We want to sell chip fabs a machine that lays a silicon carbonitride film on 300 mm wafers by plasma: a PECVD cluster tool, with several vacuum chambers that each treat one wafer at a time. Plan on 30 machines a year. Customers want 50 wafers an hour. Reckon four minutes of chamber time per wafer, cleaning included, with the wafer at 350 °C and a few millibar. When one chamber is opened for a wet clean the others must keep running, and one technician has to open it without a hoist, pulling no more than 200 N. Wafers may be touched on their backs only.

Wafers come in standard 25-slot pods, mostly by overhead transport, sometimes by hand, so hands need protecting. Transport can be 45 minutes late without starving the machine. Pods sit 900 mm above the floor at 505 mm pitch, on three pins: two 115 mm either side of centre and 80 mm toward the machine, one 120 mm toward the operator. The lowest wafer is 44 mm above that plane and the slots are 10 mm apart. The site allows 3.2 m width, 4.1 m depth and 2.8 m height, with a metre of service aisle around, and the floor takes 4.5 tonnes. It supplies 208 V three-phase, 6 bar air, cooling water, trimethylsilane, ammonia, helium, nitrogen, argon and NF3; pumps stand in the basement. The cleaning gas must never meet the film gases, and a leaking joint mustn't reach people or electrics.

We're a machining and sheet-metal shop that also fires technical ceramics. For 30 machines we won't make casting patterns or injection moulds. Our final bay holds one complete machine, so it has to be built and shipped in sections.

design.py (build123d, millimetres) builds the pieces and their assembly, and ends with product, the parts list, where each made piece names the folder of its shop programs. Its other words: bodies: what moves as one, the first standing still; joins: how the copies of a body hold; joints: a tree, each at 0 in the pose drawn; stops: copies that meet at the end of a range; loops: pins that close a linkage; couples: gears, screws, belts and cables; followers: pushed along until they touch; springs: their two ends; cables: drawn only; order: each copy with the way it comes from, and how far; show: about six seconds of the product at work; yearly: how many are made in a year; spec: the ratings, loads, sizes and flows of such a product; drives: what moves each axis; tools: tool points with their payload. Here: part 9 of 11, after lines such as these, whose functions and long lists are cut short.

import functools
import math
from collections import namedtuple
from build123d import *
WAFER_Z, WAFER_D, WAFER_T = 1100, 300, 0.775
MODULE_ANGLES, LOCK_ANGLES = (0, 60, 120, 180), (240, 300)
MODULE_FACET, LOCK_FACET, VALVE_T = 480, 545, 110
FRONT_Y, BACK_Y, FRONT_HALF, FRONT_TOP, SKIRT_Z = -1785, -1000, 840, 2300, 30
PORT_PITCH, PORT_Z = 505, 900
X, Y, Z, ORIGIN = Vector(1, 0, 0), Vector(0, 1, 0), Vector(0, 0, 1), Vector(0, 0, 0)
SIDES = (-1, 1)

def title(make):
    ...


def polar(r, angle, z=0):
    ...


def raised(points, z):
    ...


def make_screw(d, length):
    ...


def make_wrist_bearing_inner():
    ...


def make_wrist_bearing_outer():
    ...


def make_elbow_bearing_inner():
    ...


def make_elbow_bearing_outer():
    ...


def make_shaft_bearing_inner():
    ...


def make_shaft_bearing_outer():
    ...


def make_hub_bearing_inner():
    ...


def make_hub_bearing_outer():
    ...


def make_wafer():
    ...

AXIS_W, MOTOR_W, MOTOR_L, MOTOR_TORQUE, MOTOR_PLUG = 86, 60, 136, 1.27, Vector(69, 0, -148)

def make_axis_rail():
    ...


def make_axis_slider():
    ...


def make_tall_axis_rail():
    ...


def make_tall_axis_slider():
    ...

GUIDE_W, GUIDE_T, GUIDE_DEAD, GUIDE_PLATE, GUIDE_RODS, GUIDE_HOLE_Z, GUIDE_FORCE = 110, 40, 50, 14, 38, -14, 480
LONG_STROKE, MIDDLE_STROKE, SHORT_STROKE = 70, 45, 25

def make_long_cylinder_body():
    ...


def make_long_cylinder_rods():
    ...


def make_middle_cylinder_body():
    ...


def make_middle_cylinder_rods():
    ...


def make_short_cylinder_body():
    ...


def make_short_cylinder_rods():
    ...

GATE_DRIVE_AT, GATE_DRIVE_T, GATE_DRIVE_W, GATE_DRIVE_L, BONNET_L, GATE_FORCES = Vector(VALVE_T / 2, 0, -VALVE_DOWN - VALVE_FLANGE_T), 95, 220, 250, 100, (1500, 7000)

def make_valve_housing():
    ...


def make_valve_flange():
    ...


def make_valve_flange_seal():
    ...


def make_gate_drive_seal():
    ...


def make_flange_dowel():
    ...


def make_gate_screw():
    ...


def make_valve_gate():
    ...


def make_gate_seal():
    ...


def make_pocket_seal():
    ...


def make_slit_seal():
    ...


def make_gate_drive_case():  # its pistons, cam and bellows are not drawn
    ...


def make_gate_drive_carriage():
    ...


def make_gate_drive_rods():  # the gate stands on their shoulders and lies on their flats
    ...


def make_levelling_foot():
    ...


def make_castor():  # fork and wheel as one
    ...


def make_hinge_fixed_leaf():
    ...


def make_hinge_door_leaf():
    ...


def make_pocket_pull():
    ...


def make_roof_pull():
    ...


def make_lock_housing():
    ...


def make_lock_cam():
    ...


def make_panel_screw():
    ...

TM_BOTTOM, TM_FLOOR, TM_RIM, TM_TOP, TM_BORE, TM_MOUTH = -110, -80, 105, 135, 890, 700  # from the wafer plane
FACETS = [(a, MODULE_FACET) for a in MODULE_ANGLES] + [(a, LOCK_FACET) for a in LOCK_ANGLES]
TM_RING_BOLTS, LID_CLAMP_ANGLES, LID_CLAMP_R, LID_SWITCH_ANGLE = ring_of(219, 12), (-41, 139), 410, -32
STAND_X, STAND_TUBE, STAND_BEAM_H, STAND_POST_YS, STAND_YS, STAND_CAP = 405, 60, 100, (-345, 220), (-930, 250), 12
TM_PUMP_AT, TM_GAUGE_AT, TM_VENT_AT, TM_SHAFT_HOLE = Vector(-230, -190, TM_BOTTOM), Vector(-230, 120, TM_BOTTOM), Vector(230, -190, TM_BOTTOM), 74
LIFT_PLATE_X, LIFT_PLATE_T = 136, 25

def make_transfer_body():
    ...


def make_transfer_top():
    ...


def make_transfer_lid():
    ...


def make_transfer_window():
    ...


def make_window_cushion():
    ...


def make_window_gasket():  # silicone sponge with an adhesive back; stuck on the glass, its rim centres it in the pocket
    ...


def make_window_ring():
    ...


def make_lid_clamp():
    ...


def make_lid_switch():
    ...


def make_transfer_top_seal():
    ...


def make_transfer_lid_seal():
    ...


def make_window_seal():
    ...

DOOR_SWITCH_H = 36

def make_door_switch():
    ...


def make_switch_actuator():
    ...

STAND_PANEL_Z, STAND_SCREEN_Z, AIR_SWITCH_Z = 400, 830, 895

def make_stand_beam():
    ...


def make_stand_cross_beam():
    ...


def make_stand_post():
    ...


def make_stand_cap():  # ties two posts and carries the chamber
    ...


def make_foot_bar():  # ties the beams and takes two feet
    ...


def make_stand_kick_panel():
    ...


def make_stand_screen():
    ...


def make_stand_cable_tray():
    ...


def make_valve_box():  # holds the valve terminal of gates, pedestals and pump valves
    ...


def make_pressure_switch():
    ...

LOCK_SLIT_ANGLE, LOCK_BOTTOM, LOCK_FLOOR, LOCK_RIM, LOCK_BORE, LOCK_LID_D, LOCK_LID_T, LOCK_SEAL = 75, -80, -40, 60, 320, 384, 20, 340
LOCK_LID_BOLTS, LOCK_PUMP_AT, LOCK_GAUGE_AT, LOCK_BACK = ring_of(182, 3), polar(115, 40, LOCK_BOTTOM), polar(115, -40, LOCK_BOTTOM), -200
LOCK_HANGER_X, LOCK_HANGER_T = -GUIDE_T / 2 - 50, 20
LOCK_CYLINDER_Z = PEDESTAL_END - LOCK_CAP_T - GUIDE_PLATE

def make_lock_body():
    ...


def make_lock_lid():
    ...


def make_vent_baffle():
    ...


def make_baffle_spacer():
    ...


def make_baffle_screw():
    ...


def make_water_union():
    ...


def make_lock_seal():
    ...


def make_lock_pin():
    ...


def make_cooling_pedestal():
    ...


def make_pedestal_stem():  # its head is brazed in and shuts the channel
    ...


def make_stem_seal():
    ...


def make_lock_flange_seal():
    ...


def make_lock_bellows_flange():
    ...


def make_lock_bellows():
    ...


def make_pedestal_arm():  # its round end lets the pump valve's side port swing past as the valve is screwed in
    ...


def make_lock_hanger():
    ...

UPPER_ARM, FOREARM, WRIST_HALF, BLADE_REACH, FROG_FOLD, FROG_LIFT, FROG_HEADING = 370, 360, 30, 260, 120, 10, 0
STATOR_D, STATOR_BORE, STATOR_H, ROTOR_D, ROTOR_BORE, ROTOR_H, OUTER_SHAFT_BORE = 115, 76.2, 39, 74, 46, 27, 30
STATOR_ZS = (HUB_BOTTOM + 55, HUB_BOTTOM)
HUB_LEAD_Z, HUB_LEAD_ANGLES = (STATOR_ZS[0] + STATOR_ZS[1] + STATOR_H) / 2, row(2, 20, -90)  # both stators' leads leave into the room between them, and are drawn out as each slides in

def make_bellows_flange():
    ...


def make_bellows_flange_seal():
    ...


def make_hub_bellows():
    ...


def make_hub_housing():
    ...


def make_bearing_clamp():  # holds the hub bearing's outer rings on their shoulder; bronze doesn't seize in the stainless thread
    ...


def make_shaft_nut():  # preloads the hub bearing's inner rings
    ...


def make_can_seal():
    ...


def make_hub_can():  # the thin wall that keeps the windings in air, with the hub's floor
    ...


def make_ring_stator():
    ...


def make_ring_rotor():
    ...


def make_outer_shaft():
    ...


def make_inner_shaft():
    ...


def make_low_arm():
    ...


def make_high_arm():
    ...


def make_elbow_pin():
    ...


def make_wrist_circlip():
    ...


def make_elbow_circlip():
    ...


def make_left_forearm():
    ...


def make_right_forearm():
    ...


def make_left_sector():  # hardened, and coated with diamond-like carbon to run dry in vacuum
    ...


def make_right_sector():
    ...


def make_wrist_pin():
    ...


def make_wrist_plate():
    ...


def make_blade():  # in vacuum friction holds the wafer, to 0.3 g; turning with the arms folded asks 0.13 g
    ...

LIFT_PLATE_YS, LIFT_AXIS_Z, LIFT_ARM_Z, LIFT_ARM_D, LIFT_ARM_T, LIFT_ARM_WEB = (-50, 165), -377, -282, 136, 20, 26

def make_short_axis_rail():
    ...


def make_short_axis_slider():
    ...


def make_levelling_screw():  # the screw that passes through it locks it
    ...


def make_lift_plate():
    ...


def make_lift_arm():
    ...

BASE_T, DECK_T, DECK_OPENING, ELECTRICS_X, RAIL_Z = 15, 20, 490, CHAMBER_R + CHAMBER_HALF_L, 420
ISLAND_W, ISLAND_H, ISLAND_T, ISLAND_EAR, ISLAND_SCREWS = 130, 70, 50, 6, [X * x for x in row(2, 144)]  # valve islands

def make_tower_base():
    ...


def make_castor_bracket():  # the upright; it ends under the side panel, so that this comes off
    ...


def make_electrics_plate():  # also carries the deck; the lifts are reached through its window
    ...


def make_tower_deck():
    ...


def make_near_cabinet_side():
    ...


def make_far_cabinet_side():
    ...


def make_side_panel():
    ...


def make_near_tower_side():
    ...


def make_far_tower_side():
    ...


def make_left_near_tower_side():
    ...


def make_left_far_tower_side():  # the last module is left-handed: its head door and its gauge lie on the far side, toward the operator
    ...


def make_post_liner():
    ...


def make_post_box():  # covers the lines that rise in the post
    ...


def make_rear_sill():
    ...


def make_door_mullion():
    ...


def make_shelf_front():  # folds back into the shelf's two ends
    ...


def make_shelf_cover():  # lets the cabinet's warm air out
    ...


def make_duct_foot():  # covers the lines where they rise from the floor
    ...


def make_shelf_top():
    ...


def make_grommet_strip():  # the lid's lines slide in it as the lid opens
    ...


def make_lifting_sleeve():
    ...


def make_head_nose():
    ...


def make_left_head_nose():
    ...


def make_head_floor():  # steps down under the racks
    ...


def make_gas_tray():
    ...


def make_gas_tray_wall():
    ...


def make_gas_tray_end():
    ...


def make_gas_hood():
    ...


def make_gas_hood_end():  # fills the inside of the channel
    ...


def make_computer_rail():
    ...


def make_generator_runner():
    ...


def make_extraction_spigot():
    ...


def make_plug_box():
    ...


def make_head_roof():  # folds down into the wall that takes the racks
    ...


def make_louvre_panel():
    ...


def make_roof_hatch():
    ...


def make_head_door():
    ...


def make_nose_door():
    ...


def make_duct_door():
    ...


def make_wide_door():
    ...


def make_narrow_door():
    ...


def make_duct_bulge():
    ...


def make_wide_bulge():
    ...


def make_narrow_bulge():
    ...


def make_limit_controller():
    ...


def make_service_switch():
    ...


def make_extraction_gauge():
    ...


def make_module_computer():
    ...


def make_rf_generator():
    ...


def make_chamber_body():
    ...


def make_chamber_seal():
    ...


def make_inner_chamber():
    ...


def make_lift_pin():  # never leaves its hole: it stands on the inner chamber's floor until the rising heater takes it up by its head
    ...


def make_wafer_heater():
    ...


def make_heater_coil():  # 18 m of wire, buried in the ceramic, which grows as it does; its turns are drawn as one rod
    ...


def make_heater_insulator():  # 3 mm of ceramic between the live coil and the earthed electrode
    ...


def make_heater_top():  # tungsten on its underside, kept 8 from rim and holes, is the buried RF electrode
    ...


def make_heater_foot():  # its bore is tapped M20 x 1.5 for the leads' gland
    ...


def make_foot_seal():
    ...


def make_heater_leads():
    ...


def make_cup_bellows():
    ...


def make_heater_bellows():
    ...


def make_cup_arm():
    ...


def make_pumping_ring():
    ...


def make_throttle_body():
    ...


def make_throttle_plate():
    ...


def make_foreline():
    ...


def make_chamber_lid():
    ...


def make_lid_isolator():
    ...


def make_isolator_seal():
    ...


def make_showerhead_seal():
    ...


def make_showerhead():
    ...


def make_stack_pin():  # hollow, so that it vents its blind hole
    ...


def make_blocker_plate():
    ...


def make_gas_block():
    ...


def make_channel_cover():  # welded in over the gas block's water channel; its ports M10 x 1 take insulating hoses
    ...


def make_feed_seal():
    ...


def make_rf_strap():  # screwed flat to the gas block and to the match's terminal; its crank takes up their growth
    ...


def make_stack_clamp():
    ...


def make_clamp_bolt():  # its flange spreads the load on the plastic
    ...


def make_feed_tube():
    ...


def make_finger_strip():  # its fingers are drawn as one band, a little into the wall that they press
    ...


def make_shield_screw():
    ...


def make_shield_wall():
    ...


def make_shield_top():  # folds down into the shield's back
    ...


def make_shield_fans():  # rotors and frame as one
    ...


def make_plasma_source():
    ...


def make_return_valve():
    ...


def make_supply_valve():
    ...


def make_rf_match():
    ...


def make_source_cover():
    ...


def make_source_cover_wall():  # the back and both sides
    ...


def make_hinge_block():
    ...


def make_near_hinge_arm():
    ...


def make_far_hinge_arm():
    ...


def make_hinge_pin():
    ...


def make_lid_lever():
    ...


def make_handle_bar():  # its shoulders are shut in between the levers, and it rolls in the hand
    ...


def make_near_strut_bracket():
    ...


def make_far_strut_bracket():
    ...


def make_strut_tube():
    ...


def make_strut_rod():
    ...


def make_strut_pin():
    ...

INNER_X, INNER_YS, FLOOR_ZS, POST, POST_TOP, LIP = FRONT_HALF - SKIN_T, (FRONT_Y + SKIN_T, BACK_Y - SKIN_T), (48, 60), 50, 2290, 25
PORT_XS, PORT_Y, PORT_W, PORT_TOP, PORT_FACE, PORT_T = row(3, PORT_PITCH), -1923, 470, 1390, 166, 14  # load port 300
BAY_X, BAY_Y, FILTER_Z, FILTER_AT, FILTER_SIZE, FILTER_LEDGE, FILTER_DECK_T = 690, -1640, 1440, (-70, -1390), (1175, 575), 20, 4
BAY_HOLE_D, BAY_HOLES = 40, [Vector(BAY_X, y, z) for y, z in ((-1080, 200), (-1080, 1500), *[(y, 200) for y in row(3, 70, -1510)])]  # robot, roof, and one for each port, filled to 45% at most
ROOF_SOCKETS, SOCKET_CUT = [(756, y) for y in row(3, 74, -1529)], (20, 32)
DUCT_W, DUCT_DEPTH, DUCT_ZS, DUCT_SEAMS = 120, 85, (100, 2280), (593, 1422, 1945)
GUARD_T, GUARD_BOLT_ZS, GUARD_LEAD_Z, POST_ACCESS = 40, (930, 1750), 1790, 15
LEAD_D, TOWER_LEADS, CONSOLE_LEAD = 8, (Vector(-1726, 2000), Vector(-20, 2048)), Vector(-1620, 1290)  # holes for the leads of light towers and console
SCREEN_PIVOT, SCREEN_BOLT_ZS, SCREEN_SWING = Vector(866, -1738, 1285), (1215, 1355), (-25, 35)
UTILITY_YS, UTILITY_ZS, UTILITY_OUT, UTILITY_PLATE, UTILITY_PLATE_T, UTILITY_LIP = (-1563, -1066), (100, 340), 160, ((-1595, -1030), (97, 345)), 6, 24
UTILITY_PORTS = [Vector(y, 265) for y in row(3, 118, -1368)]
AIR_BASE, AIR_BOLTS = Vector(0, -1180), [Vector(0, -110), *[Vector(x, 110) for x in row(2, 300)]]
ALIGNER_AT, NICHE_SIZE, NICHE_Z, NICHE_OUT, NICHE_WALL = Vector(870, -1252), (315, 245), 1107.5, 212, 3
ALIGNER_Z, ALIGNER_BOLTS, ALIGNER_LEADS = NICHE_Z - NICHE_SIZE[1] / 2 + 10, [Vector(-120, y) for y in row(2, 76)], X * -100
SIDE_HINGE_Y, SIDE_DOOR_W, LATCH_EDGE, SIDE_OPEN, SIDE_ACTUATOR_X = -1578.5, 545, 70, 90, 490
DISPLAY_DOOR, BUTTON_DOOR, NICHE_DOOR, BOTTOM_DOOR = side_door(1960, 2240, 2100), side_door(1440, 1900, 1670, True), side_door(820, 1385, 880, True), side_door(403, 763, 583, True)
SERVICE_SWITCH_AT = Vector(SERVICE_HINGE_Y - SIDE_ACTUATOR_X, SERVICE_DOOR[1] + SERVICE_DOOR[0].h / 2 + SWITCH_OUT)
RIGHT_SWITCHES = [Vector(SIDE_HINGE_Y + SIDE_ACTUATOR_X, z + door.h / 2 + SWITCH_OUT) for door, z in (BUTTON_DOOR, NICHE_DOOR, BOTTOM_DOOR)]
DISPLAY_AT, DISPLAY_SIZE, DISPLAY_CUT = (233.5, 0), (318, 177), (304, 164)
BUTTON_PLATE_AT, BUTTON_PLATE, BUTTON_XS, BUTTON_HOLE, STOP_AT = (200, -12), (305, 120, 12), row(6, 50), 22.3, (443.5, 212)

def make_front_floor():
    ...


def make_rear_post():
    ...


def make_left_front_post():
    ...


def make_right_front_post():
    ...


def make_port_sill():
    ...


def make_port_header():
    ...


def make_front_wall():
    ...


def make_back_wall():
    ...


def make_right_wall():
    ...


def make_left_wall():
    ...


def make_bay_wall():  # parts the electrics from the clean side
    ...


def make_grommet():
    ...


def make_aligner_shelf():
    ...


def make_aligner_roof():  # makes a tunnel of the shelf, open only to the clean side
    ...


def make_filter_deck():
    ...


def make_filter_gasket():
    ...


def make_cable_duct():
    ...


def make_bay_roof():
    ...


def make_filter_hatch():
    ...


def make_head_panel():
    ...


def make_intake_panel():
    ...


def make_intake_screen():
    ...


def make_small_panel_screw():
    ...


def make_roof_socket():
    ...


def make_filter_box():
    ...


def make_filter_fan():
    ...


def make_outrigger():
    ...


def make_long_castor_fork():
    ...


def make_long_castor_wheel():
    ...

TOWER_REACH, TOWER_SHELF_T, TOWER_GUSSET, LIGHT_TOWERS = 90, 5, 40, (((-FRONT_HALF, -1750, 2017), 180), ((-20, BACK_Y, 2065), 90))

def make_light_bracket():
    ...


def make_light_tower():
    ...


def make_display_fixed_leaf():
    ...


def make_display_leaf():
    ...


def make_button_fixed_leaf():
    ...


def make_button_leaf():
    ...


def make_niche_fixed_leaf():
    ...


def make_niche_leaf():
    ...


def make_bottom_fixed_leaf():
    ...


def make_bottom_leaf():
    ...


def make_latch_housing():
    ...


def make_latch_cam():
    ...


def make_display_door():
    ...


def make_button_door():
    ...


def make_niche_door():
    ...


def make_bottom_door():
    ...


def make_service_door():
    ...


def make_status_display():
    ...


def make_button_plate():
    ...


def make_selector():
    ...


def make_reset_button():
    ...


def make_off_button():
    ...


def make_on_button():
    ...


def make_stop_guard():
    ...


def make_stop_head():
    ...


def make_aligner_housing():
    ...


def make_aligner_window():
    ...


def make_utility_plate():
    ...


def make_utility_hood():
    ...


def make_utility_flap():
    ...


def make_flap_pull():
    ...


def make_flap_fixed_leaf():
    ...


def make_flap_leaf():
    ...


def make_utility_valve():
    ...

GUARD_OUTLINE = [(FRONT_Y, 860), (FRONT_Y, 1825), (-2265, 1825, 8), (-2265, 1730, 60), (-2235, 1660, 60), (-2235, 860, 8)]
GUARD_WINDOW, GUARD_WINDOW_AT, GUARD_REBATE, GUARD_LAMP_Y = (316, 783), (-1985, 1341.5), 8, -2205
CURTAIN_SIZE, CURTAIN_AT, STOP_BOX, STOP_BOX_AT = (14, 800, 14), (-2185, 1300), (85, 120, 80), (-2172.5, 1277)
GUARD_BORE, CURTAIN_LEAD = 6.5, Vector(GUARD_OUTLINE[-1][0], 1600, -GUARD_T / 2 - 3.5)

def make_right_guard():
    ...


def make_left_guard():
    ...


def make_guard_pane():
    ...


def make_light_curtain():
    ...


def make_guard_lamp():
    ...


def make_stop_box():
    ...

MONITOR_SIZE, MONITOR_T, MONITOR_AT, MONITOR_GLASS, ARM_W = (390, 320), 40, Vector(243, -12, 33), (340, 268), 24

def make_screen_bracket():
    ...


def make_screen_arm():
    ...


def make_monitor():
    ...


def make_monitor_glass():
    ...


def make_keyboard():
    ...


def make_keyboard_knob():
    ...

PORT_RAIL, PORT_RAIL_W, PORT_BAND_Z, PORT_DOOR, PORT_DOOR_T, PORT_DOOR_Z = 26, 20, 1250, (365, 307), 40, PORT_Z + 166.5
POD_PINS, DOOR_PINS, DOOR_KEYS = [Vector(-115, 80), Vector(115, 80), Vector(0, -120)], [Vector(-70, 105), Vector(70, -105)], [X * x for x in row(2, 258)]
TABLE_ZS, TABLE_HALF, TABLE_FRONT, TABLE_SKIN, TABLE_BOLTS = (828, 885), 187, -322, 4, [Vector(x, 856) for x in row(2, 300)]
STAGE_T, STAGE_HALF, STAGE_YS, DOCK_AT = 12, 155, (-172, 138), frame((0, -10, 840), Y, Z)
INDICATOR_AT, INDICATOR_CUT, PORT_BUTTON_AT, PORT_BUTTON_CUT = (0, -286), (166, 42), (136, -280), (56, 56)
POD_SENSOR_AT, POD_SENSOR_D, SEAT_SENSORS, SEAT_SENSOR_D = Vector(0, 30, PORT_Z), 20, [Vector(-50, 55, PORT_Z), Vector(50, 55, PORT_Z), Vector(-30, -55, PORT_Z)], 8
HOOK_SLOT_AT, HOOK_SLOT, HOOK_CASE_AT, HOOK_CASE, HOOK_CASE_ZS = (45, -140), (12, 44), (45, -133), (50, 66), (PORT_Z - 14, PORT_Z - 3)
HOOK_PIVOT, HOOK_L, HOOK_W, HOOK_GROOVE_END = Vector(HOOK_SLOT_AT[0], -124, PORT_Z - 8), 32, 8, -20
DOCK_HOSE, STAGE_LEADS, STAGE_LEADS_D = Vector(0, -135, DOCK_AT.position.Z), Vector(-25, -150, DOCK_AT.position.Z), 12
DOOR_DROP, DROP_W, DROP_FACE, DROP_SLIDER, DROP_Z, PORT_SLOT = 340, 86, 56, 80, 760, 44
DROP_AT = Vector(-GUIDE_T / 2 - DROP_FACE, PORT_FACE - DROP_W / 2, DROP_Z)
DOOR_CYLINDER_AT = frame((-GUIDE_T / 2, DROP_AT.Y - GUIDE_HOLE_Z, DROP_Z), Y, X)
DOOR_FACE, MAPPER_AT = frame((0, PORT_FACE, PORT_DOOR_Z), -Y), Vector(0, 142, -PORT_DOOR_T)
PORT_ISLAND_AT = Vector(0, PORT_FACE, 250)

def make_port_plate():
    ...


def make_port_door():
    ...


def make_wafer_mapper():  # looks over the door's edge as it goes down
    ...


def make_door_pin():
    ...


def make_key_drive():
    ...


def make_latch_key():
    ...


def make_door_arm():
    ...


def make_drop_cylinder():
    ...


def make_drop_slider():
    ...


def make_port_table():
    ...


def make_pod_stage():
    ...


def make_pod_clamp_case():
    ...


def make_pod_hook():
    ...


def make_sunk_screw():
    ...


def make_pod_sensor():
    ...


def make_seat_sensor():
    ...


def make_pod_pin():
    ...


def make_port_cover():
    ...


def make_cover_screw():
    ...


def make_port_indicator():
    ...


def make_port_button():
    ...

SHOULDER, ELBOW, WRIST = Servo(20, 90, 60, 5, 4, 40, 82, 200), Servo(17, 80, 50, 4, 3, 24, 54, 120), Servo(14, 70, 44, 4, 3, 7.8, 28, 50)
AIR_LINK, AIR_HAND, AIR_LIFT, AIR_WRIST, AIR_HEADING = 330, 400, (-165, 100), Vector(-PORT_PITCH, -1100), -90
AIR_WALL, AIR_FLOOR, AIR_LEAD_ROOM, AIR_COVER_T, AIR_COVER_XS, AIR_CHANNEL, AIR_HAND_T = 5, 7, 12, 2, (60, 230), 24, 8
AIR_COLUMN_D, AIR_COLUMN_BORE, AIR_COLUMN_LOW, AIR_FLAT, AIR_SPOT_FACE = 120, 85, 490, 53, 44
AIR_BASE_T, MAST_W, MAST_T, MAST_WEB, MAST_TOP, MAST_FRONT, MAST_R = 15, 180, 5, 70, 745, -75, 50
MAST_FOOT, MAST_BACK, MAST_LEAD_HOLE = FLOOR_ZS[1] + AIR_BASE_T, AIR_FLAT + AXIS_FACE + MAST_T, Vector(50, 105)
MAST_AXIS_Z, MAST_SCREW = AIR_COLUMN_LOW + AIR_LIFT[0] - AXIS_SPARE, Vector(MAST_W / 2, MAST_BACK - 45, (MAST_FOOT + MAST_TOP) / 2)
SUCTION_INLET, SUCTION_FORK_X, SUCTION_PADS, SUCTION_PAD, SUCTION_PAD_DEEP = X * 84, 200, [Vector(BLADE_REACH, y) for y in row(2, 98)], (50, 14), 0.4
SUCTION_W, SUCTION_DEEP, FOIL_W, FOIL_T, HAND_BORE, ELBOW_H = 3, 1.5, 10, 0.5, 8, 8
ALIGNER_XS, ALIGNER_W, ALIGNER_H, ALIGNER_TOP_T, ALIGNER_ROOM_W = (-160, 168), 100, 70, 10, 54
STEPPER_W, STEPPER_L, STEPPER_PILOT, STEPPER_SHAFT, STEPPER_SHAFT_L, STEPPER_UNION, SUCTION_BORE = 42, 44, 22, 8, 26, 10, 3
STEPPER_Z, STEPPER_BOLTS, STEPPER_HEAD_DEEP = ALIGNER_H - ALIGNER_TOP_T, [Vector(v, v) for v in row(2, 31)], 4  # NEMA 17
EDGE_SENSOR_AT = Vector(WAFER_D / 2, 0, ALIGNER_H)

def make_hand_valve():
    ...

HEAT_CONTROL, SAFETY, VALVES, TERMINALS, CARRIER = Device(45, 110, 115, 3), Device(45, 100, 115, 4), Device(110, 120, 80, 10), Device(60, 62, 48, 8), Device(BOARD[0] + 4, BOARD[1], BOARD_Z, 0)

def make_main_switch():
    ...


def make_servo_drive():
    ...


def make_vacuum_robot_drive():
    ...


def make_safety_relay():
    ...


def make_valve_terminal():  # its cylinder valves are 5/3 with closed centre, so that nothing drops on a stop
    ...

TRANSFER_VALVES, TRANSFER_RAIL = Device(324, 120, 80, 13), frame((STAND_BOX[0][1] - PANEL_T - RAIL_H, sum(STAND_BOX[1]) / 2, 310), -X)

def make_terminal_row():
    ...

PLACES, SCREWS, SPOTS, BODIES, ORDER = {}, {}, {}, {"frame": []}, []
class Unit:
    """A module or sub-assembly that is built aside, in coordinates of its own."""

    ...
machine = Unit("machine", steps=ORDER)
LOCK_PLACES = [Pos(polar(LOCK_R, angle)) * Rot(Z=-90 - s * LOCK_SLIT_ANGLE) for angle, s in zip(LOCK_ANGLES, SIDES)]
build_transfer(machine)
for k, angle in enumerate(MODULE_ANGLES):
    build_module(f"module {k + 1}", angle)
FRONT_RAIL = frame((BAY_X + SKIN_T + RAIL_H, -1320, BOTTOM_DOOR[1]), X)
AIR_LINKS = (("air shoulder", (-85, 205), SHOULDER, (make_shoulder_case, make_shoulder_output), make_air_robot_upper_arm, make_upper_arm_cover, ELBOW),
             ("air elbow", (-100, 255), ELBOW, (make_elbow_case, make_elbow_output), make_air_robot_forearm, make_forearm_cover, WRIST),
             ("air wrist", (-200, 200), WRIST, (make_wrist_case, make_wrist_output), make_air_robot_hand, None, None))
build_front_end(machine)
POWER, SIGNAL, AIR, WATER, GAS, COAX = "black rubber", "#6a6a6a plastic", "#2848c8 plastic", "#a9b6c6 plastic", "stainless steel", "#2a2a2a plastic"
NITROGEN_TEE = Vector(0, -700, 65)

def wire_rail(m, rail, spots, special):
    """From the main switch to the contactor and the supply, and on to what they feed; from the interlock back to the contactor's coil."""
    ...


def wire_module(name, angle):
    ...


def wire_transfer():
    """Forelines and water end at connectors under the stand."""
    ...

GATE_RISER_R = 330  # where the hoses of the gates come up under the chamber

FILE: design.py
def wire_front_end():
    m, spots = Unit("front end"), SPOTS["front end"]
    wire_rail(m, FRONT_RAIL, spots, make_safety_relay)
    x, z, hole_y = BAY_X + 45, FRONT_RAIL.position.Z, BAY_HOLES[0].Y
    switch, drive, robot, safety, valves, terminals = (FRONT_RAIL.position.Y + spots[make] for make in (make_main_switch, make_servo_drive, make_vacuum_robot_drive, make_safety_relay, make_valve_terminal, make_terminal_row))
    duct_x = FRONT_HALF - DUCT_W + 22
    m.line(16, POWER, (780, -955, 20), (780, -955, 200), (duct_x, -975, 200), (duct_x, -1050, 200), (x, switch, 300), (x, switch, z - 45))
    suction, nitrogen, air = (Vector(FRONT_HALF + UTILITY_PLATE_T - 12, p.X, p.Y) for p in UTILITY_PORTS)
    for port, y in ((air, valves), (suction, valves - 30)):
        m.line(8, AIR, port, (x + 20, port.Y, port.Z), (x + 20, y, 400), (x + 20, y, z - 60))
    m.line(8, GAS, nitrogen, (x + 35, nitrogen.Y, nitrogen.Z), (x + 35, -1100, 200), (duct_x, -1040, 190), (duct_x, -970, 190), (duct_x, -940, 45), (0, -940, 45), NITROGEN_TEE)

    def low(d, finish, y, *end, hole=BAY_HOLES[0]):
        m.line(d, finish, (x, y, z - 30), (x, y, hole.Z), (x + 15, hole.Y, hole.Z), hole - X * 70, *end)

    def high(d, finish, y, level, *end):
        m.line(d, finish, (x - 15, y, z + 30), (x - 15, y, 900), (x - 20, -1470, 900), (x - 20, -1470, level), *end)

    def rear(d, finish, y, *end):
        m.line(d, finish, (x, y, z - 30), (x, y, 200), (duct_x, -1050, 200), (duct_x, -960, 200), (duct_x, -955, 60), (300, -955, 60), (300, -700, 60), (300, -700, 260), *end)

    def from_box(d, finish, k, *end):
        """From the stand's valve terminal."""
        start = (TRANSFER_RAIL * Pos(18 * k - 108, 0, TRANSFER_VALVES.depth)).position
        m.line(d, finish, start, (340, start.Y, start.Z), *end)

    def upper(d, finish, y, *end):
        """Into the room over the filter deck."""
        high(d, finish, y, 1500, (x - 20, hole_y, 1500), (600, hole_y, 1500), *end)

    def on_island(port, k):
        """Out of the top of a port's valve island."""
        top = Vector(port + 8 * k - 56, PORT_Y) + PORT_ISLAND_AT + Vector(0, -ISLAND_T / 2, ISLAND_H / 2)
        return [top, top + Z * 35]

    def to_port(d, finish, port, k, *end):
        m.line(d, finish, *on_island(port, k), *end)

    inlet = AIR_BASE + Vector(-MAST_LEAD_HOLE.X, MAST_BACK, MAST_LEAD_HOLE.Y)
    to_mast, plug = [(250, hole_y + 50, inlet.Z), inlet + Y * 40, inlet - Y * 50], AIR_BASE + Vector(0, MAST_BACK - MAST_T - MOTOR_PLUG.X, MAST_AXIS_Z + MOTOR_PLUG.Z)
    low(8, POWER, drive, *to_mast, plug - Y * 40, plug)
    way = [*to_mast, AIR_BASE + Vector(-55, -40, 280), AIR_BASE + Vector(20, -40, 180), "air lift", AIR_BASE + Z * (AIR_COLUMN_LOW - 40)]
    for k, (name, _, size, *_) in enumerate(AIR_LINKS):
        seat, arm = SPOTS[name]
        low(5, POWER, drive + 6 * k - 18, *way, seat.at((-22, 0, -size.length - 6)), seat.at((-22, 0, -size.length)))
        way += [seat.at(Z * (-size.length - 6)), name]
        if size is WRIST:  # the blade's suction
            elbow = SUCTION_INLET + Vector(AIR_HAND - BLADE_REACH - 4, 0, ELBOW_H - 3.5)
            low(4, AIR, valves - 40, *way, arm.at(Z * (AIR_HAND_T + 24)), arm.at((60, 0, AIR_HAND_T + 3)), arm.at((elbow.X - 12, 0, AIR_HAND_T + 3)), arm.at(elbow))
        way += [arm.at(Z * 25), *[arm.at((run, 20, 14)) for run in AIR_COVER_XS], arm.at((AIR_LINK - 70, 0, 13))]
    upper(6, POWER, switch, (600, FILTER_AT[1], 1700), (FILTER_AT[0] + FILTER_SIZE[0] / 2, FILTER_AT[1], 1700))
    aligner = Unit("aligner", Pos(ALIGNER_AT + Z * ALIGNER_Z))
    foot = Z * (STEPPER_Z - STEPPER_L - STEPPER_UNION)
    for d, finish, source, y, end in ((5, SIGNAL, terminals, -8, [(-STEPPER_W / 2, -8, 30)]), (4, AIR, valves, 0, [(-60, 0, foot.Z + 4), (-8, 0, foot.Z + 4)]),
                                      (3, SIGNAL, valves + 30, 8, [(-50, 24, 30), (50, 24, 30), (EDGE_SENSOR_AT.X, 0, 30), EDGE_SENSOR_AT - Z * 12])):
        high(d, finish, source, 950, (x - 20, ALIGNER_AT.Y + y, 950), *map(aligner.at, [(ALIGNER_LEADS.X, y, ALIGNER_H * -0.6), (ALIGNER_LEADS.X, y, Vector(end[0]).Z), *end]))
    buttons = [("button door", BUTTON_DOOR, (BUTTON_PLATE_AT[0] + along, BUTTON_PLATE_AT[1]), 33) for along in BUTTON_XS]
    for name, (size, middle), at, depth in (("display door", DISPLAY_DOOR, DISPLAY_AT, 35), *buttons, ("aligner door", NICHE_DOOR, STOP_AT, 45)):
        level, y = middle + at[1], SIDE_HINGE_Y + at[0]
        high(5, SIGNAL, safety, level - 60, (FRONT_HALF - 30, SIDE_HINGE_Y + 20, level - 30), f"front end {name}", (FRONT_HALF - 65, SIDE_HINGE_Y + 45, level), (FRONT_HALF - 65, y, level), (FRONT_HALF - depth, y, level))
    for k, (angle, end) in enumerate(zip(HUB_LEAD_ANGLES, (STATOR_ZS[0], STATOR_ZS[1] + STATOR_H))):
        level, inside, far = WAFER_Z + HUB_LEAD_Z, (STATOR_D + STATOR_BORE) / 4, polar(210, angle)
        rear(8, POWER, robot - 12 * k, far + Z * 300, far + Z * 700, "vacuum lift", polar(160, angle, level), polar(inside, angle, level), polar(inside, angle, WAFER_Z + end))
    plug = Vector(LIFT_PLATE_X - MOTOR_PLUG.X, 0, WAFER_Z + TM_BOTTOM + LIFT_AXIS_Z + MOTOR_PLUG.Z)
    rear(8, POWER, robot + 12, (20, 0, 300), (20, 0, plug.Z), plug)
    for d, finish, k in ((10, AIR, 14), (6, SIGNAL, -2)):  # air and fieldbus to the stand's terminal
        end = (TRANSFER_RAIL * Pos(18 * k - 108, -20, TRANSFER_VALVES.depth)).position
        rear(d, finish, valves, end - X * 100, end)
    gauge = Vector(STAND_X + STAND_TUBE / 2 + 20, STAND_POST_YS[0], AIR_SWITCH_Z - 30)
    for d, finish, y in ((4, SIGNAL, -10), (6, AIR, 10)):
        from_box(d, finish, 0, (340, -420 + y, 260), (340, -420 + y, 650), (gauge.X, -420 + y, 650), (gauge.X, -420 + y, 820), gauge + Vector(0, y, -45), gauge + Y * y)
    for k, angle in enumerate(MODULE_ANGLES):  # stop circuit and fieldbus
        y = SPOTS[f"module {k + 1}"][make_terminal_row]
        module = Unit("module", Rot(Z=angle))
        m.line(8, SIGNAL, (x, safety, z - 30), (x, safety, 200), (duct_x, -1050, 200), (duct_x, -960, 200), (duct_x, -955, 20), (200 - 10 * k, -955, 20), (200 - 10 * k, -100, 20),
               *[module.at(p) for p in ((450, y, 20), (1255, y, 20), (1255, y, 330), (1232, y, 360), (1232, y, RAIL_Z - TERMINALS.height / 2))])
    for n, name in enumerate([f"gate {k + 1}" for k in range(len(FACETS))] + [f"lock door {k + 1}" for k in range(len(LOCK_PLACES))]):
        valve, face = SPOTS[name], (VALVE_T - GATE_DRIVE_T) / 2
        middle = Vector(valve.at(ORIGIN)[:2])
        back, aside = (-95, math.copysign(15, -middle.X)) if "door" in name else (GATE_RISER_R - middle.length, 0)
        for d, finish, y, level in ((6, AIR, -24, BONNET_L + 20), (6, AIR, 24, GATE_DRIVE_L - 20), (4, SIGNAL, 0, BONNET_L + 75)):  # to open, to shut, reed switches
            way = [(back, y / 3 + aside, 260 - WAFER_Z), (back, y / 3 + aside, -190), (-22, y, -190), (-22, y, GATE_DRIVE_AT.Z - level), (face, y, GATE_DRIVE_AT.Z - level)]
            from_box(d, finish, n, *map(valve.at, way))

    def up_to(d, finish, k, point):
        end, inside = point + Z * WAFER_Z, STAND_X - STAND_TUBE
        past_the_box = [(inside, end.Y, 360), (inside, end.Y, 720), (end.X, end.Y, 760)]
        from_box(d, finish, k, *(past_the_box if end.X > inside else [(end.X, end.Y, 260)]), end)

    for k, place in enumerate(LOCK_PLACES):
        up_to(6, AIR, 8 + k, (place * Pos(LOCK_HANGER_X + GUIDE_T / 2, 0, LOCK_CYLINDER_Z - SHORT_STROKE - GUIDE_DEAD)).position)
    for k, (place, pump, gauge) in enumerate([(Location(), TM_PUMP_AT, TM_GAUGE_AT), *[(place, LOCK_PUMP_AT, LOCK_GAUGE_AT) for place in LOCK_PLACES]]):
        up_to(6, AIR, 10 + k, (place * Pos(pump - Z * 170)).position)
        up_to(4, SIGNAL, 13, (place * Pos(gauge - Z * 100)).position)
    up_to(4, SIGNAL, 13, TM_VENT_AT - Z * 62)
    for place in LOCK_PLACES:
        top = WAFER_Z + LOCK_RIM + LOCK_LID_T + 62
        from_box(4, SIGNAL, 13, (0, -740, 260), (0, -740, top + 20), place.position + Z * (top + 20), place.position + Z * top)
    top = WAFER_Z + TM_TOP + 42
    rear(4, SIGNAL, safety, (20, -680, 260), (20, -680, top + 40), polar(LID_CLAMP_R + 20, LID_SWITCH_ANGLE - 25, top + 40), *[polar(LID_CLAMP_R, LID_SWITCH_ANGLE, top + rise) for rise in (40, 0)])
    low(4, SIGNAL, safety, (BAY_X - 70, -1630, 80), (-780, -1630, 80), (-780, SERVICE_SWITCH_AT.X, SERVICE_SWITCH_AT.Y), (DOOR_SWITCH_H - INNER_X, SERVICE_SWITCH_AT.X, SERVICE_SWITCH_AT.Y))
    for p in RIGHT_SWITCHES:
        m.line(4, SIGNAL, (x, safety, z + 30), (x, safety, 730), (x, -1075, 730), (x, -1075, p.Y), (x + 30, p.X, p.Y), (INNER_X - DOOR_SWITCH_H, p.X, p.Y))
    for k, port in enumerate(PORT_XS):
        own, door = Unit("port", Pos(port, PORT_Y)), f"port {k + 1} door"
        back, slot = PORT_FACE + PORT_DOOR_T, [(port, -1700, 440), (port, -1800, 375)]
        for n, (d, finish) in enumerate(((8, AIR), (6, AIR), (6, SIGNAL))):  # air, suction and fieldbus
            low(d, finish, valves + 12 * n - 30, (BAY_X - 70, -1600 - 9 * n, 90), (port + 9 * n, -1600 - 9 * n, 90), *slot, *on_island(port, 12 + n)[::-1], hole=BAY_HOLES[2 + k])
        to_port(8, AIR, port, 0, own.at(DROP_AT + Vector(22, 0, -DOOR_DROP - DROP_SLIDER / 2 - 21)))
        to_port(6, AIR, port, 1, own.at((90, 20, 400)), door + " drop", own.at((90, 20, DROP_Z - 90)), own.at((0, DOOR_CYLINDER_AT.position.Y - 80, DROP_Z - GUIDE_W / 2)))
        to_port(6, AIR, port, 2, own.at((0, DOCK_HOSE.Y, 380)), own.at(DOCK_HOSE + Z * 15), own.at(DOCK_HOSE + Vector(0, 5, 20)))
        for n, (at, deep) in enumerate(((INDICATOR_AT, 18), (PORT_BUTTON_AT, 22))):
            side = 120 + 8 * n
            to_port(4, SIGNAL, port, 3 + n, own.at((side, 0, 400)), own.at((side, -150, 845)), own.at((side, -245, 840)), own.at((*at, 835)), own.at((*at, TABLE_ZS[1] - deep)))
        gap = PORT_Z - STAGE_T - 4  # between the stage and its cylinder
        to_stage = [*map(own.at, raised([STAGE_LEADS], 380) + raised([STAGE_LEADS, STAGE_LEADS + Y * 70], gap)), f"port {k + 1} dock"]
        to_port(4, AIR, port, 10, *to_stage, *[own.at((HOOK_PIVOT.X, y, level)) for y, level in ((HOOK_GROOVE_END - 10, gap), (HOOK_GROOVE_END - 30, gap + 8), (HOOK_CASE_AT[1] + HOOK_CASE[1] / 2, gap + 8))])
        for p in (POD_SENSOR_AT, *SEAT_SENSORS):
            to_port(2, SIGNAL, port, 11, *to_stage, own.at((p.X, p.Y, gap)), own.at(p - Z * STAGE_T))
        ends = [(SIGNAL, MAPPER_AT - Z * 18), *[(AIR, p - Z * (PORT_DOOR_T + 30)) for p in DOOR_KEYS], *[(AIR, p - Z * 16) for p in DOOR_PINS]]
        for n, (finish, end) in enumerate(ends):
            end = (DOOR_FACE * Pos(end)).position
            to_port(4, finish, port, 5 + n, *slot[::-1], (port + 60 + 5 * n, -1660, 420), door, own.at((40 + 5 * n, back + 40, DROP_Z)), own.at((end.X, back + 40, end.Z)), own.at(end))
    for s in SIDES:
        side = s * (FRONT_HALF - GUARD_T / 2)
        for core in SIDES:  # two single cores each to the lamp and to the stop button
            own = side + 1.5 * core
            to_guard = [(600, -1700, GUARD_LEAD_Z), (own, -1700, GUARD_LEAD_Z), (own, GUARD_LAMP_Y + 17, GUARD_LEAD_Z), (own, GUARD_LAMP_Y, GUARD_LEAD_Z)]
            upper(2, SIGNAL, terminals + 3 * core, *to_guard, (own, GUARD_LAMP_Y, GUARD_OUTLINE[1][1] - 12))
            if s > 0:
                level = STOP_BOX_AT[1] + 1.5 * core
                upper(2, SIGNAL, safety + 3 * core, *to_guard, (own, GUARD_LAMP_Y, GUARD_LEAD_Z - 17), (own, GUARD_LAMP_Y, level + 12), (own, GUARD_LAMP_Y, level),
                      (side + 12, GUARD_LAMP_Y, level), (FRONT_HALF + 20, GUARD_LAMP_Y, level), (FRONT_HALF + STOP_BOX[2] / 2, STOP_BOX_AT[0], level))
        upper(3, SIGNAL, safety, (600, -1700, GUARD_LEAD_Z), *[(side, y, GUARD_LEAD_Z) for y in (-1700, GUARD_LAMP_Y + 17, GUARD_LAMP_Y)], (side, GUARD_LAMP_Y, GUARD_LEAD_Z - 17),
              (side - s * 2, GUARD_LAMP_Y, CURTAIN_LEAD.Y + 12), (side - s * 2, GUARD_LAMP_Y, CURTAIN_LEAD.Y), (side - s * 4, GUARD_LAMP_Y + 12, CURTAIN_LEAD.Y), (side - s * 6, CURTAIN_AT[0], CURTAIN_LEAD.Y))
    for (at, turn), hole in zip(LIGHT_TOWERS, (Vector(-FRONT_HALF, *tuple(TOWER_LEADS[0])[:2]), Vector(TOWER_LEADS[1].X, BACK_Y, TOWER_LEADS[1].Y))):
        stud = Vector(at) + polar(TOWER_REACH, turn, -12)
        upper(5, SIGNAL, terminals, (600, hole_y, hole.Z), hole - polar(60, turn), hole + polar(30, turn), stud - Z * 6, stud)
    for at in ROOF_SOCKETS:
        high(5, SIGNAL, valves + 30, 2200, (*at, 2230), (*at, FRONT_TOP - 25))
    hole, arm = Vector(FRONT_HALF, CONSOLE_LEAD.X, CONSOLE_LEAD.Y), SCREEN_PIVOT + Vector(0, ARM_W / 2 + 4, 5)
    high(7, SIGNAL, terminals, hole.Z - 60, hole - X * 40, hole + X * 30, "screen arm", arm + X * 70, arm + X * 150, SCREEN_PIVOT + MONITOR_AT + Vector(-75, 0, -28))


for k, angle in enumerate(MODULE_ANGLES):
    wire_module(f"module {k + 1}", angle)
wire_transfer()
wire_front_end()

# ================================================================ The machine
def copies(make):
    return [place * make() for place in PLACES[title(make)]]


def screws(d, length):
    shape = make_screw(d, length)
    return [place * shape for place in PLACES[f"Screw M{d}x{length}"]]


if __name__ == "__main__":
    assembly = Compound(children=[
        *copies(make_wrist_bearing_inner),  # Wrist bearing inner
        *copies(make_wrist_bearing_outer),  # Wrist bearing outer
        *copies(make_elbow_bearing_inner),  # Elbow bearing inner
        *copies(make_elbow_bearing_outer),  # Elbow bearing outer
        *copies(make_shaft_bearing_inner),  # Shaft bearing inner
        *copies(make_shaft_bearing_outer),  # Shaft bearing outer
        *copies(make_hub_bearing_inner),  # Hub bearing inner
        *copies(make_hub_bearing_outer),  # Hub bearing outer
        *copies(make_wafer),  # Wafer
        *copies(make_axis_rail),  # Axis rail
        *copies(make_axis_slider),  # Axis slider
        *copies(make_tall_axis_rail),  # Tall axis rail
        *copies(make_tall_axis_slider),  # Tall axis slider
        *copies(make_short_axis_rail),  # Short axis rail
        *copies(make_short_axis_slider),  # Short axis slider
        *copies(make_long_cylinder_body),  # Long cylinder body
        *copies(make_long_cylinder_rods),  # Long cylinder rods
        *copies(make_middle_cylinder_body),  # Middle cylinder body
        *copies(make_middle_cylinder_rods),  # Middle cylinder rods
        *copies(make_short_cylinder_body),  # Short cylinder body
        *copies(make_short_cylinder_rods),  # Short cylinder rods
        *copies(make_valve_housing),  # Valve housing
        *copies(make_valve_flange),  # Valve flange
        *copies(make_valve_flange_seal),  # Valve flange seal
        *copies(make_valve_gate),  # Valve gate
        *copies(make_gate_seal),  # Gate seal
        *copies(make_pocket_seal),  # Pocket seal
        *copies(make_slit_seal),  # Slit seal
        *copies(make_gate_drive_case),  # Gate drive case
        *copies(make_gate_drive_carriage),  # Gate drive carriage
        *copies(make_gate_drive_rods),  # Gate drive rods
        *copies(make_gate_drive_seal),  # Gate drive seal
        *copies(make_flange_dowel),  # Flange dowel
        *copies(make_gate_screw),  # Gate screw
        *copies(make_levelling_foot),  # Levelling foot
        *copies(make_castor),  # Castor
        *copies(make_hinge_fixed_leaf),  # Hinge fixed leaf
        *copies(make_hinge_door_leaf),  # Hinge door leaf
        *copies(make_pocket_pull),  # Pocket pull
        *copies(make_roof_pull),  # Roof pull
        *copies(make_lock_housing),  # Lock housing
        *copies(make_lock_cam),  # Lock cam
        *copies(make_panel_screw),  # Panel screw
        *copies(make_transfer_body),  # Transfer body
        *copies(make_transfer_top),  # Transfer top
        *copies(make_transfer_lid),  # Transfer lid
        *copies(make_transfer_window),  # Transfer window
        *copies(make_window_ring),  # Window ring
        *copies(make_window_cushion),  # Window cushion
        *copies(make_window_gasket),  # Window gasket
        *copies(make_lid_clamp),  # Lid clamp
        *copies(make_lid_switch),  # Lid switch
        *copies(make_transfer_top_seal),  # Transfer top seal
        *copies(make_transfer_lid_seal),  # Transfer lid seal
        *copies(make_window_seal),  # Window seal
        *copies(make_door_switch),  # Door switch
        *copies(make_switch_actuator),  # Switch actuator
        *copies(make_stand_beam),  # Stand beam
        *copies(make_stand_cross_beam),  # Stand cross beam
        *copies(make_stand_post),  # Stand post
        *copies(make_stand_cap),  # Stand cap
        *copies(make_foot_bar),  # Foot bar
        *copies(make_stand_kick_panel),  # Stand kick panel
        *copies(make_stand_screen),  # Stand screen
        *copies(make_stand_cable_tray),  # Stand cable tray
        *copies(make_valve_box),  # Valve box
        *copies(make_pressure_switch),  # Pressure switch
        *copies(make_lock_body),  # Lock body
        *copies(make_lock_lid),  # Lock lid
        *copies(make_vent_baffle),  # Vent baffle
        *copies(make_baffle_spacer),  # Baffle spacer
        *copies(make_baffle_screw),  # Baffle screw
        *copies(make_water_union),  # Water union
        *copies(make_lock_seal),  # Lock seal
        *copies(make_lock_pin),  # Lock pin
        *copies(make_cooling_pedestal),  # Cooling pedestal
        *copies(make_pedestal_stem),  # Pedestal stem
        *copies(make_stem_seal),  # Stem seal
        *copies(make_lock_flange_seal),  # Lock flange seal
        *copies(make_lock_bellows_flange),  # Lock bellows flange
        *copies(make_lock_bellows),  # Lock bellows
        *copies(make_pedestal_arm),  # Pedestal arm
        *copies(make_lock_hanger),  # Lock hanger
        *copies(make_bellows_flange),  # Bellows flange
        *copies(make_bellows_flange_seal),  # Bellows flange seal
        *copies(make_hub_bellows),  # Hub bellows
        *copies(make_hub_housing),  # Hub housing
        *copies(make_bearing_clamp),  # Bearing clamp
        *copies(make_shaft_nut),  # Shaft nut
        *copies(make_can_seal),  # Can seal
        *copies(make_hub_can),  # Hub can
        *copies(make_ring_stator),  # Ring stator
        *copies(make_ring_rotor),  # Ring rotor
        *copies(make_outer_shaft),  # Outer shaft
        *copies(make_inner_shaft),  # Inner shaft
        *copies(make_low_arm),  # Low arm
        *copies(make_high_arm),  # High arm
        *copies(make_elbow_pin),  # Elbow pin
        *copies(make_wrist_circlip),  # Wrist circlip
        *copies(make_elbow_circlip),  # Elbow circlip
        *copies(make_left_forearm),  # Left forearm
        *copies(make_right_forearm),  # Right forearm
        *copies(make_left_sector),  # Left sector
        *copies(make_right_sector),  # Right sector
        *copies(make_wrist_pin),  # Wrist pin
        *copies(make_wrist_plate),  # Wrist plate
        *copies(make_blade),  # Blade
        *copies(make_levelling_screw),  # Levelling screw
        *copies(make_lift_plate),  # Lift plate
        *copies(make_lift_arm),  # Lift arm
        *copies(make_tower_base),  # Tower base
        *copies(make_electrics_plate),  # Electrics plate
        *copies(make_tower_deck),  # Tower deck
        *copies(make_near_cabinet_side),  # Near cabinet side
        *copies(make_far_cabinet_side),  # Far cabinet side
        *copies(make_side_panel),  # Side panel
        *copies(make_near_tower_side),  # Near tower side
        *copies(make_far_tower_side),  # Far tower side
        *copies(make_left_near_tower_side),  # Left near tower side
        *copies(make_left_far_tower_side),  # Left far tower side
        *copies(make_post_liner),  # Post liner
        *copies(make_post_box),  # Post box
        *copies(make_rear_sill),  # Rear sill
        *copies(make_door_mullion),  # Door mullion
        *copies(make_shelf_front),  # Shelf front
        *copies(make_shelf_cover),  # Shelf cover
        *copies(make_duct_foot),  # Duct foot
        *copies(make_shelf_top),  # Shelf top
        *copies(make_grommet_strip),  # Grommet strip
        *copies(make_lifting_sleeve),  # Lifting sleeve
        *copies(make_head_nose),  # Head nose
        *copies(make_left_head_nose),  # Left head nose
        *copies(make_head_floor),  # Head floor
        *copies(make_gas_tray),  # Gas tray
        *copies(make_gas_hood),  # Gas hood
        *copies(make_gas_hood_end),  # Gas hood end
        *copies(make_gas_tray_end),  # Gas tray end
        *copies(make_gas_tray_wall),  # Gas tray wall
        *copies(make_louvre_panel),  # Louvre panel
        *copies(make_castor_bracket),  # Castor bracket
        *copies(make_hand_valve),  # Hand valve
        *copies(make_computer_rail),  # Computer rail
        *copies(make_generator_runner),  # Generator runner
        *copies(make_extraction_spigot),  # Extraction spigot
        *copies(make_plug_box),  # Plug box
        *copies(make_head_roof),  # Head roof
        *copies(make_roof_hatch),  # Roof hatch
        *copies(make_head_door),  # Head door
        *copies(make_nose_door),  # Nose door
        *copies(make_duct_door),  # Duct door
        *copies(make_wide_door),  # Wide door
        *copies(make_narrow_door),  # Narrow door
        *copies(make_duct_bulge),  # Duct bulge
        *copies(make_wide_bulge),  # Wide bulge
        *copies(make_narrow_bulge),  # Narrow bulge
        *copies(make_limit_controller),  # Limit controller
        *copies(make_service_switch),  # Service switch
        *copies(make_extraction_gauge),  # Extraction gauge
        *copies(make_module_computer),  # Module computer
        *copies(make_rf_generator),  # Rf generator
        *copies(make_chamber_body),  # Chamber body
        *copies(make_chamber_seal),  # Chamber seal
        *copies(make_inner_chamber),  # Inner chamber
        *copies(make_lift_pin),  # Lift pin
        *copies(make_wafer_heater),  # Wafer heater
        *copies(make_heater_coil),  # Heater coil
        *copies(make_heater_insulator),  # Heater insulator
        *copies(make_heater_top),  # Heater top
        *copies(make_heater_foot),  # Heater foot
        *copies(make_foot_seal),  # Foot seal
        *copies(make_heater_leads),  # Heater leads
        *copies(make_cup_bellows),  # Cup bellows
        *copies(make_heater_bellows),  # Heater bellows
        *copies(make_cup_arm),  # Cup arm
        *copies(make_pumping_ring),  # Pumping ring

        *copies(make_throttle_body),  # Throttle body
        *copies(make_throttle_plate),  # Throttle plate
        *copies(make_foreline),  # Foreline
        *copies(make_chamber_lid),  # Chamber lid
        *copies(make_lid_isolator),  # Lid isolator
        *copies(make_isolator_seal),  # Isolator seal
        *copies(make_showerhead_seal),  # Showerhead seal
        *copies(make_showerhead),  # Showerhead
        *copies(make_stack_pin),  # Stack pin
        *copies(make_blocker_plate),  # Blocker plate
        *copies(make_gas_block),  # Gas block
        *copies(make_channel_cover),  # Channel cover
        *copies(make_feed_seal),  # Feed seal
        *copies(make_rf_strap),  # Rf strap
        *copies(make_stack_clamp),  # Stack clamp
        *copies(make_clamp_bolt),  # Clamp bolt
        *copies(make_feed_tube),  # Feed tube
        *copies(make_shield_wall),  # Shield wall
        *copies(make_shield_top),  # Shield top
        *copies(make_finger_strip),  # Finger strip
        *copies(make_shield_screw),  # Shield screw
        *copies(make_shield_fans),  # Shield fans
        *copies(make_plasma_source),  # Plasma source
        *copies(make_return_valve),  # Return valve
        *copies(make_supply_valve),  # Supply valve
        *copies(make_rf_match),  # Rf match
        *copies(make_source_cover),  # Source cover
        *copies(make_source_cover_wall),  # Source cover wall
        *copies(make_hinge_block),  # Hinge block
        *copies(make_near_hinge_arm),  # Near hinge arm
        *copies(make_far_hinge_arm),  # Far hinge arm
        *copies(make_hinge_pin),  # Hinge pin
        *copies(make_lid_lever),  # Lid lever
        *copies(make_handle_bar),  # Handle bar
        *copies(make_near_strut_bracket),  # Near strut bracket
        *copies(make_far_strut_bracket),  # Far strut bracket
        *copies(make_strut_tube),  # Strut tube
        *copies(make_strut_rod),  # Strut rod
        *copies(make_strut_pin),  # Strut pin
        *copies(make_front_floor),  # Front floor
        *copies(make_rear_post),  # Rear post
        *copies(make_left_front_post),  # Left front post
        *copies(make_right_front_post),  # Right front post
        *copies(make_port_sill),  # Port sill
        *copies(make_port_header),  # Port header
        *copies(make_front_wall),  # Front wall
        *copies(make_back_wall),  # Back wall
        *copies(make_right_wall),  # Right wall
        *copies(make_left_wall),  # Left wall
        *copies(make_bay_wall),  # Bay wall
        *copies(make_grommet),  # Grommet
        *copies(make_aligner_shelf),  # Aligner shelf
        *copies(make_filter_deck),  # Filter deck
        *copies(make_filter_gasket),  # Filter gasket
        *copies(make_aligner_roof),  # Aligner roof
        *copies(make_cable_duct),  # Cable duct
        *copies(make_bay_roof),  # Bay roof
        *copies(make_filter_hatch),  # Filter hatch
        *copies(make_head_panel),  # Head panel
        *copies(make_intake_panel),  # Intake panel
        *copies(make_intake_screen),  # Intake screen
        *copies(make_small_panel_screw),  # Small panel screw
        *copies(make_roof_socket),  # Roof socket
        *copies(make_filter_box),  # Filter box
        *copies(make_filter_fan),  # Filter fan
        *copies(make_outrigger),  # Outrigger
        *copies(make_long_castor_fork),  # Long castor fork
        *copies(make_long_castor_wheel),  # Long castor wheel
        *copies(make_light_bracket),  # Light bracket
        *copies(make_light_tower),  # Light tower
        *copies(make_display_fixed_leaf),  # Display fixed leaf
        *copies(make_display_leaf),  # Display leaf
        *copies(make_button_fixed_leaf),  # Button fixed leaf
        *copies(make_button_leaf),  # Button leaf
        *copies(make_niche_fixed_leaf),  # Niche fixed leaf
        *copies(make_niche_leaf),  # Niche leaf
        *copies(make_bottom_fixed_leaf),  # Bottom fixed leaf
        *copies(make_bottom_leaf),  # Bottom leaf
        *copies(make_latch_housing),  # Latch housing
        *copies(make_latch_cam),  # Latch cam
        *copies(make_display_door),  # Display door
        *copies(make_button_door),  # Button door
        *copies(make_niche_door),  # Niche door
        *copies(make_bottom_door),  # Bottom door
        *copies(make_service_door),  # Service door
        *copies(make_status_display),  # Status display
        *copies(make_button_plate),  # Button plate
        *copies(make_selector),  # Selector
        *copies(make_reset_button),  # Reset button
        *copies(make_off_button),  # Off button
        *copies(make_on_button),  # On button
        *copies(make_stop_guard),  # Stop guard
        *copies(make_stop_head),  # Stop head
        *copies(make_aligner_housing),  # Aligner housing
        *copies(make_aligner_window),  # Aligner window
        *copies(make_utility_plate),  # Utility plate
        *copies(make_utility_hood),  # Utility hood
        *copies(make_utility_flap),  # Utility flap
        *copies(make_flap_pull),  # Flap pull
        *copies(make_flap_fixed_leaf),  # Flap fixed leaf
        *copies(make_flap_leaf),  # Flap leaf
        *copies(make_utility_valve),  # Utility valve
        *copies(make_right_guard),  # Right guard
        *copies(make_left_guard),  # Left guard
        *copies(make_guard_pane),  # Guard pane
        *copies(make_light_curtain),  # Light curtain
        *copies(make_guard_lamp),  # Guard lamp
        *copies(make_stop_box),  # Stop box
        *copies(make_screen_bracket),  # Screen bracket
        *copies(make_screen_arm),  # Screen arm
        *copies(make_monitor),  # Monitor
        *copies(make_monitor_glass),  # Monitor glass
        *copies(make_keyboard),  # Keyboard
        *copies(make_keyboard_knob),  # Keyboard knob
        *copies(make_port_plate),  # Port plate
        *copies(make_port_door),  # Port door
        *copies(make_wafer_mapper),  # Wafer mapper
        *copies(make_door_pin),  # Door pin
        *copies(make_key_drive),  # Key drive
        *copies(make_latch_key),  # Latch key
        *copies(make_door_arm),  # Door arm
        *copies(make_drop_cylinder),  # Drop cylinder
        *copies(make_drop_slider),  # Drop slider
        *copies(make_port_table),  # Port table
        *copies(make_pod_stage),  # Pod stage
        *copies(make_pod_clamp_case),  # Pod clamp case
        *copies(make_pod_hook),  # Pod hook
        *copies(make_sunk_screw),  # Sunk screw
        *copies(make_pod_sensor),  # Pod sensor
        *copies(make_seat_sensor),  # Seat sensor
        *copies(make_pod_pin),  # Pod pin
        *copies(make_port_cover),  # Port cover
        *copies(make_cover_screw),  # Cover screw
        *copies(make_port_indicator),  # Port indicator
        *copies(make_port_button),  # Port button
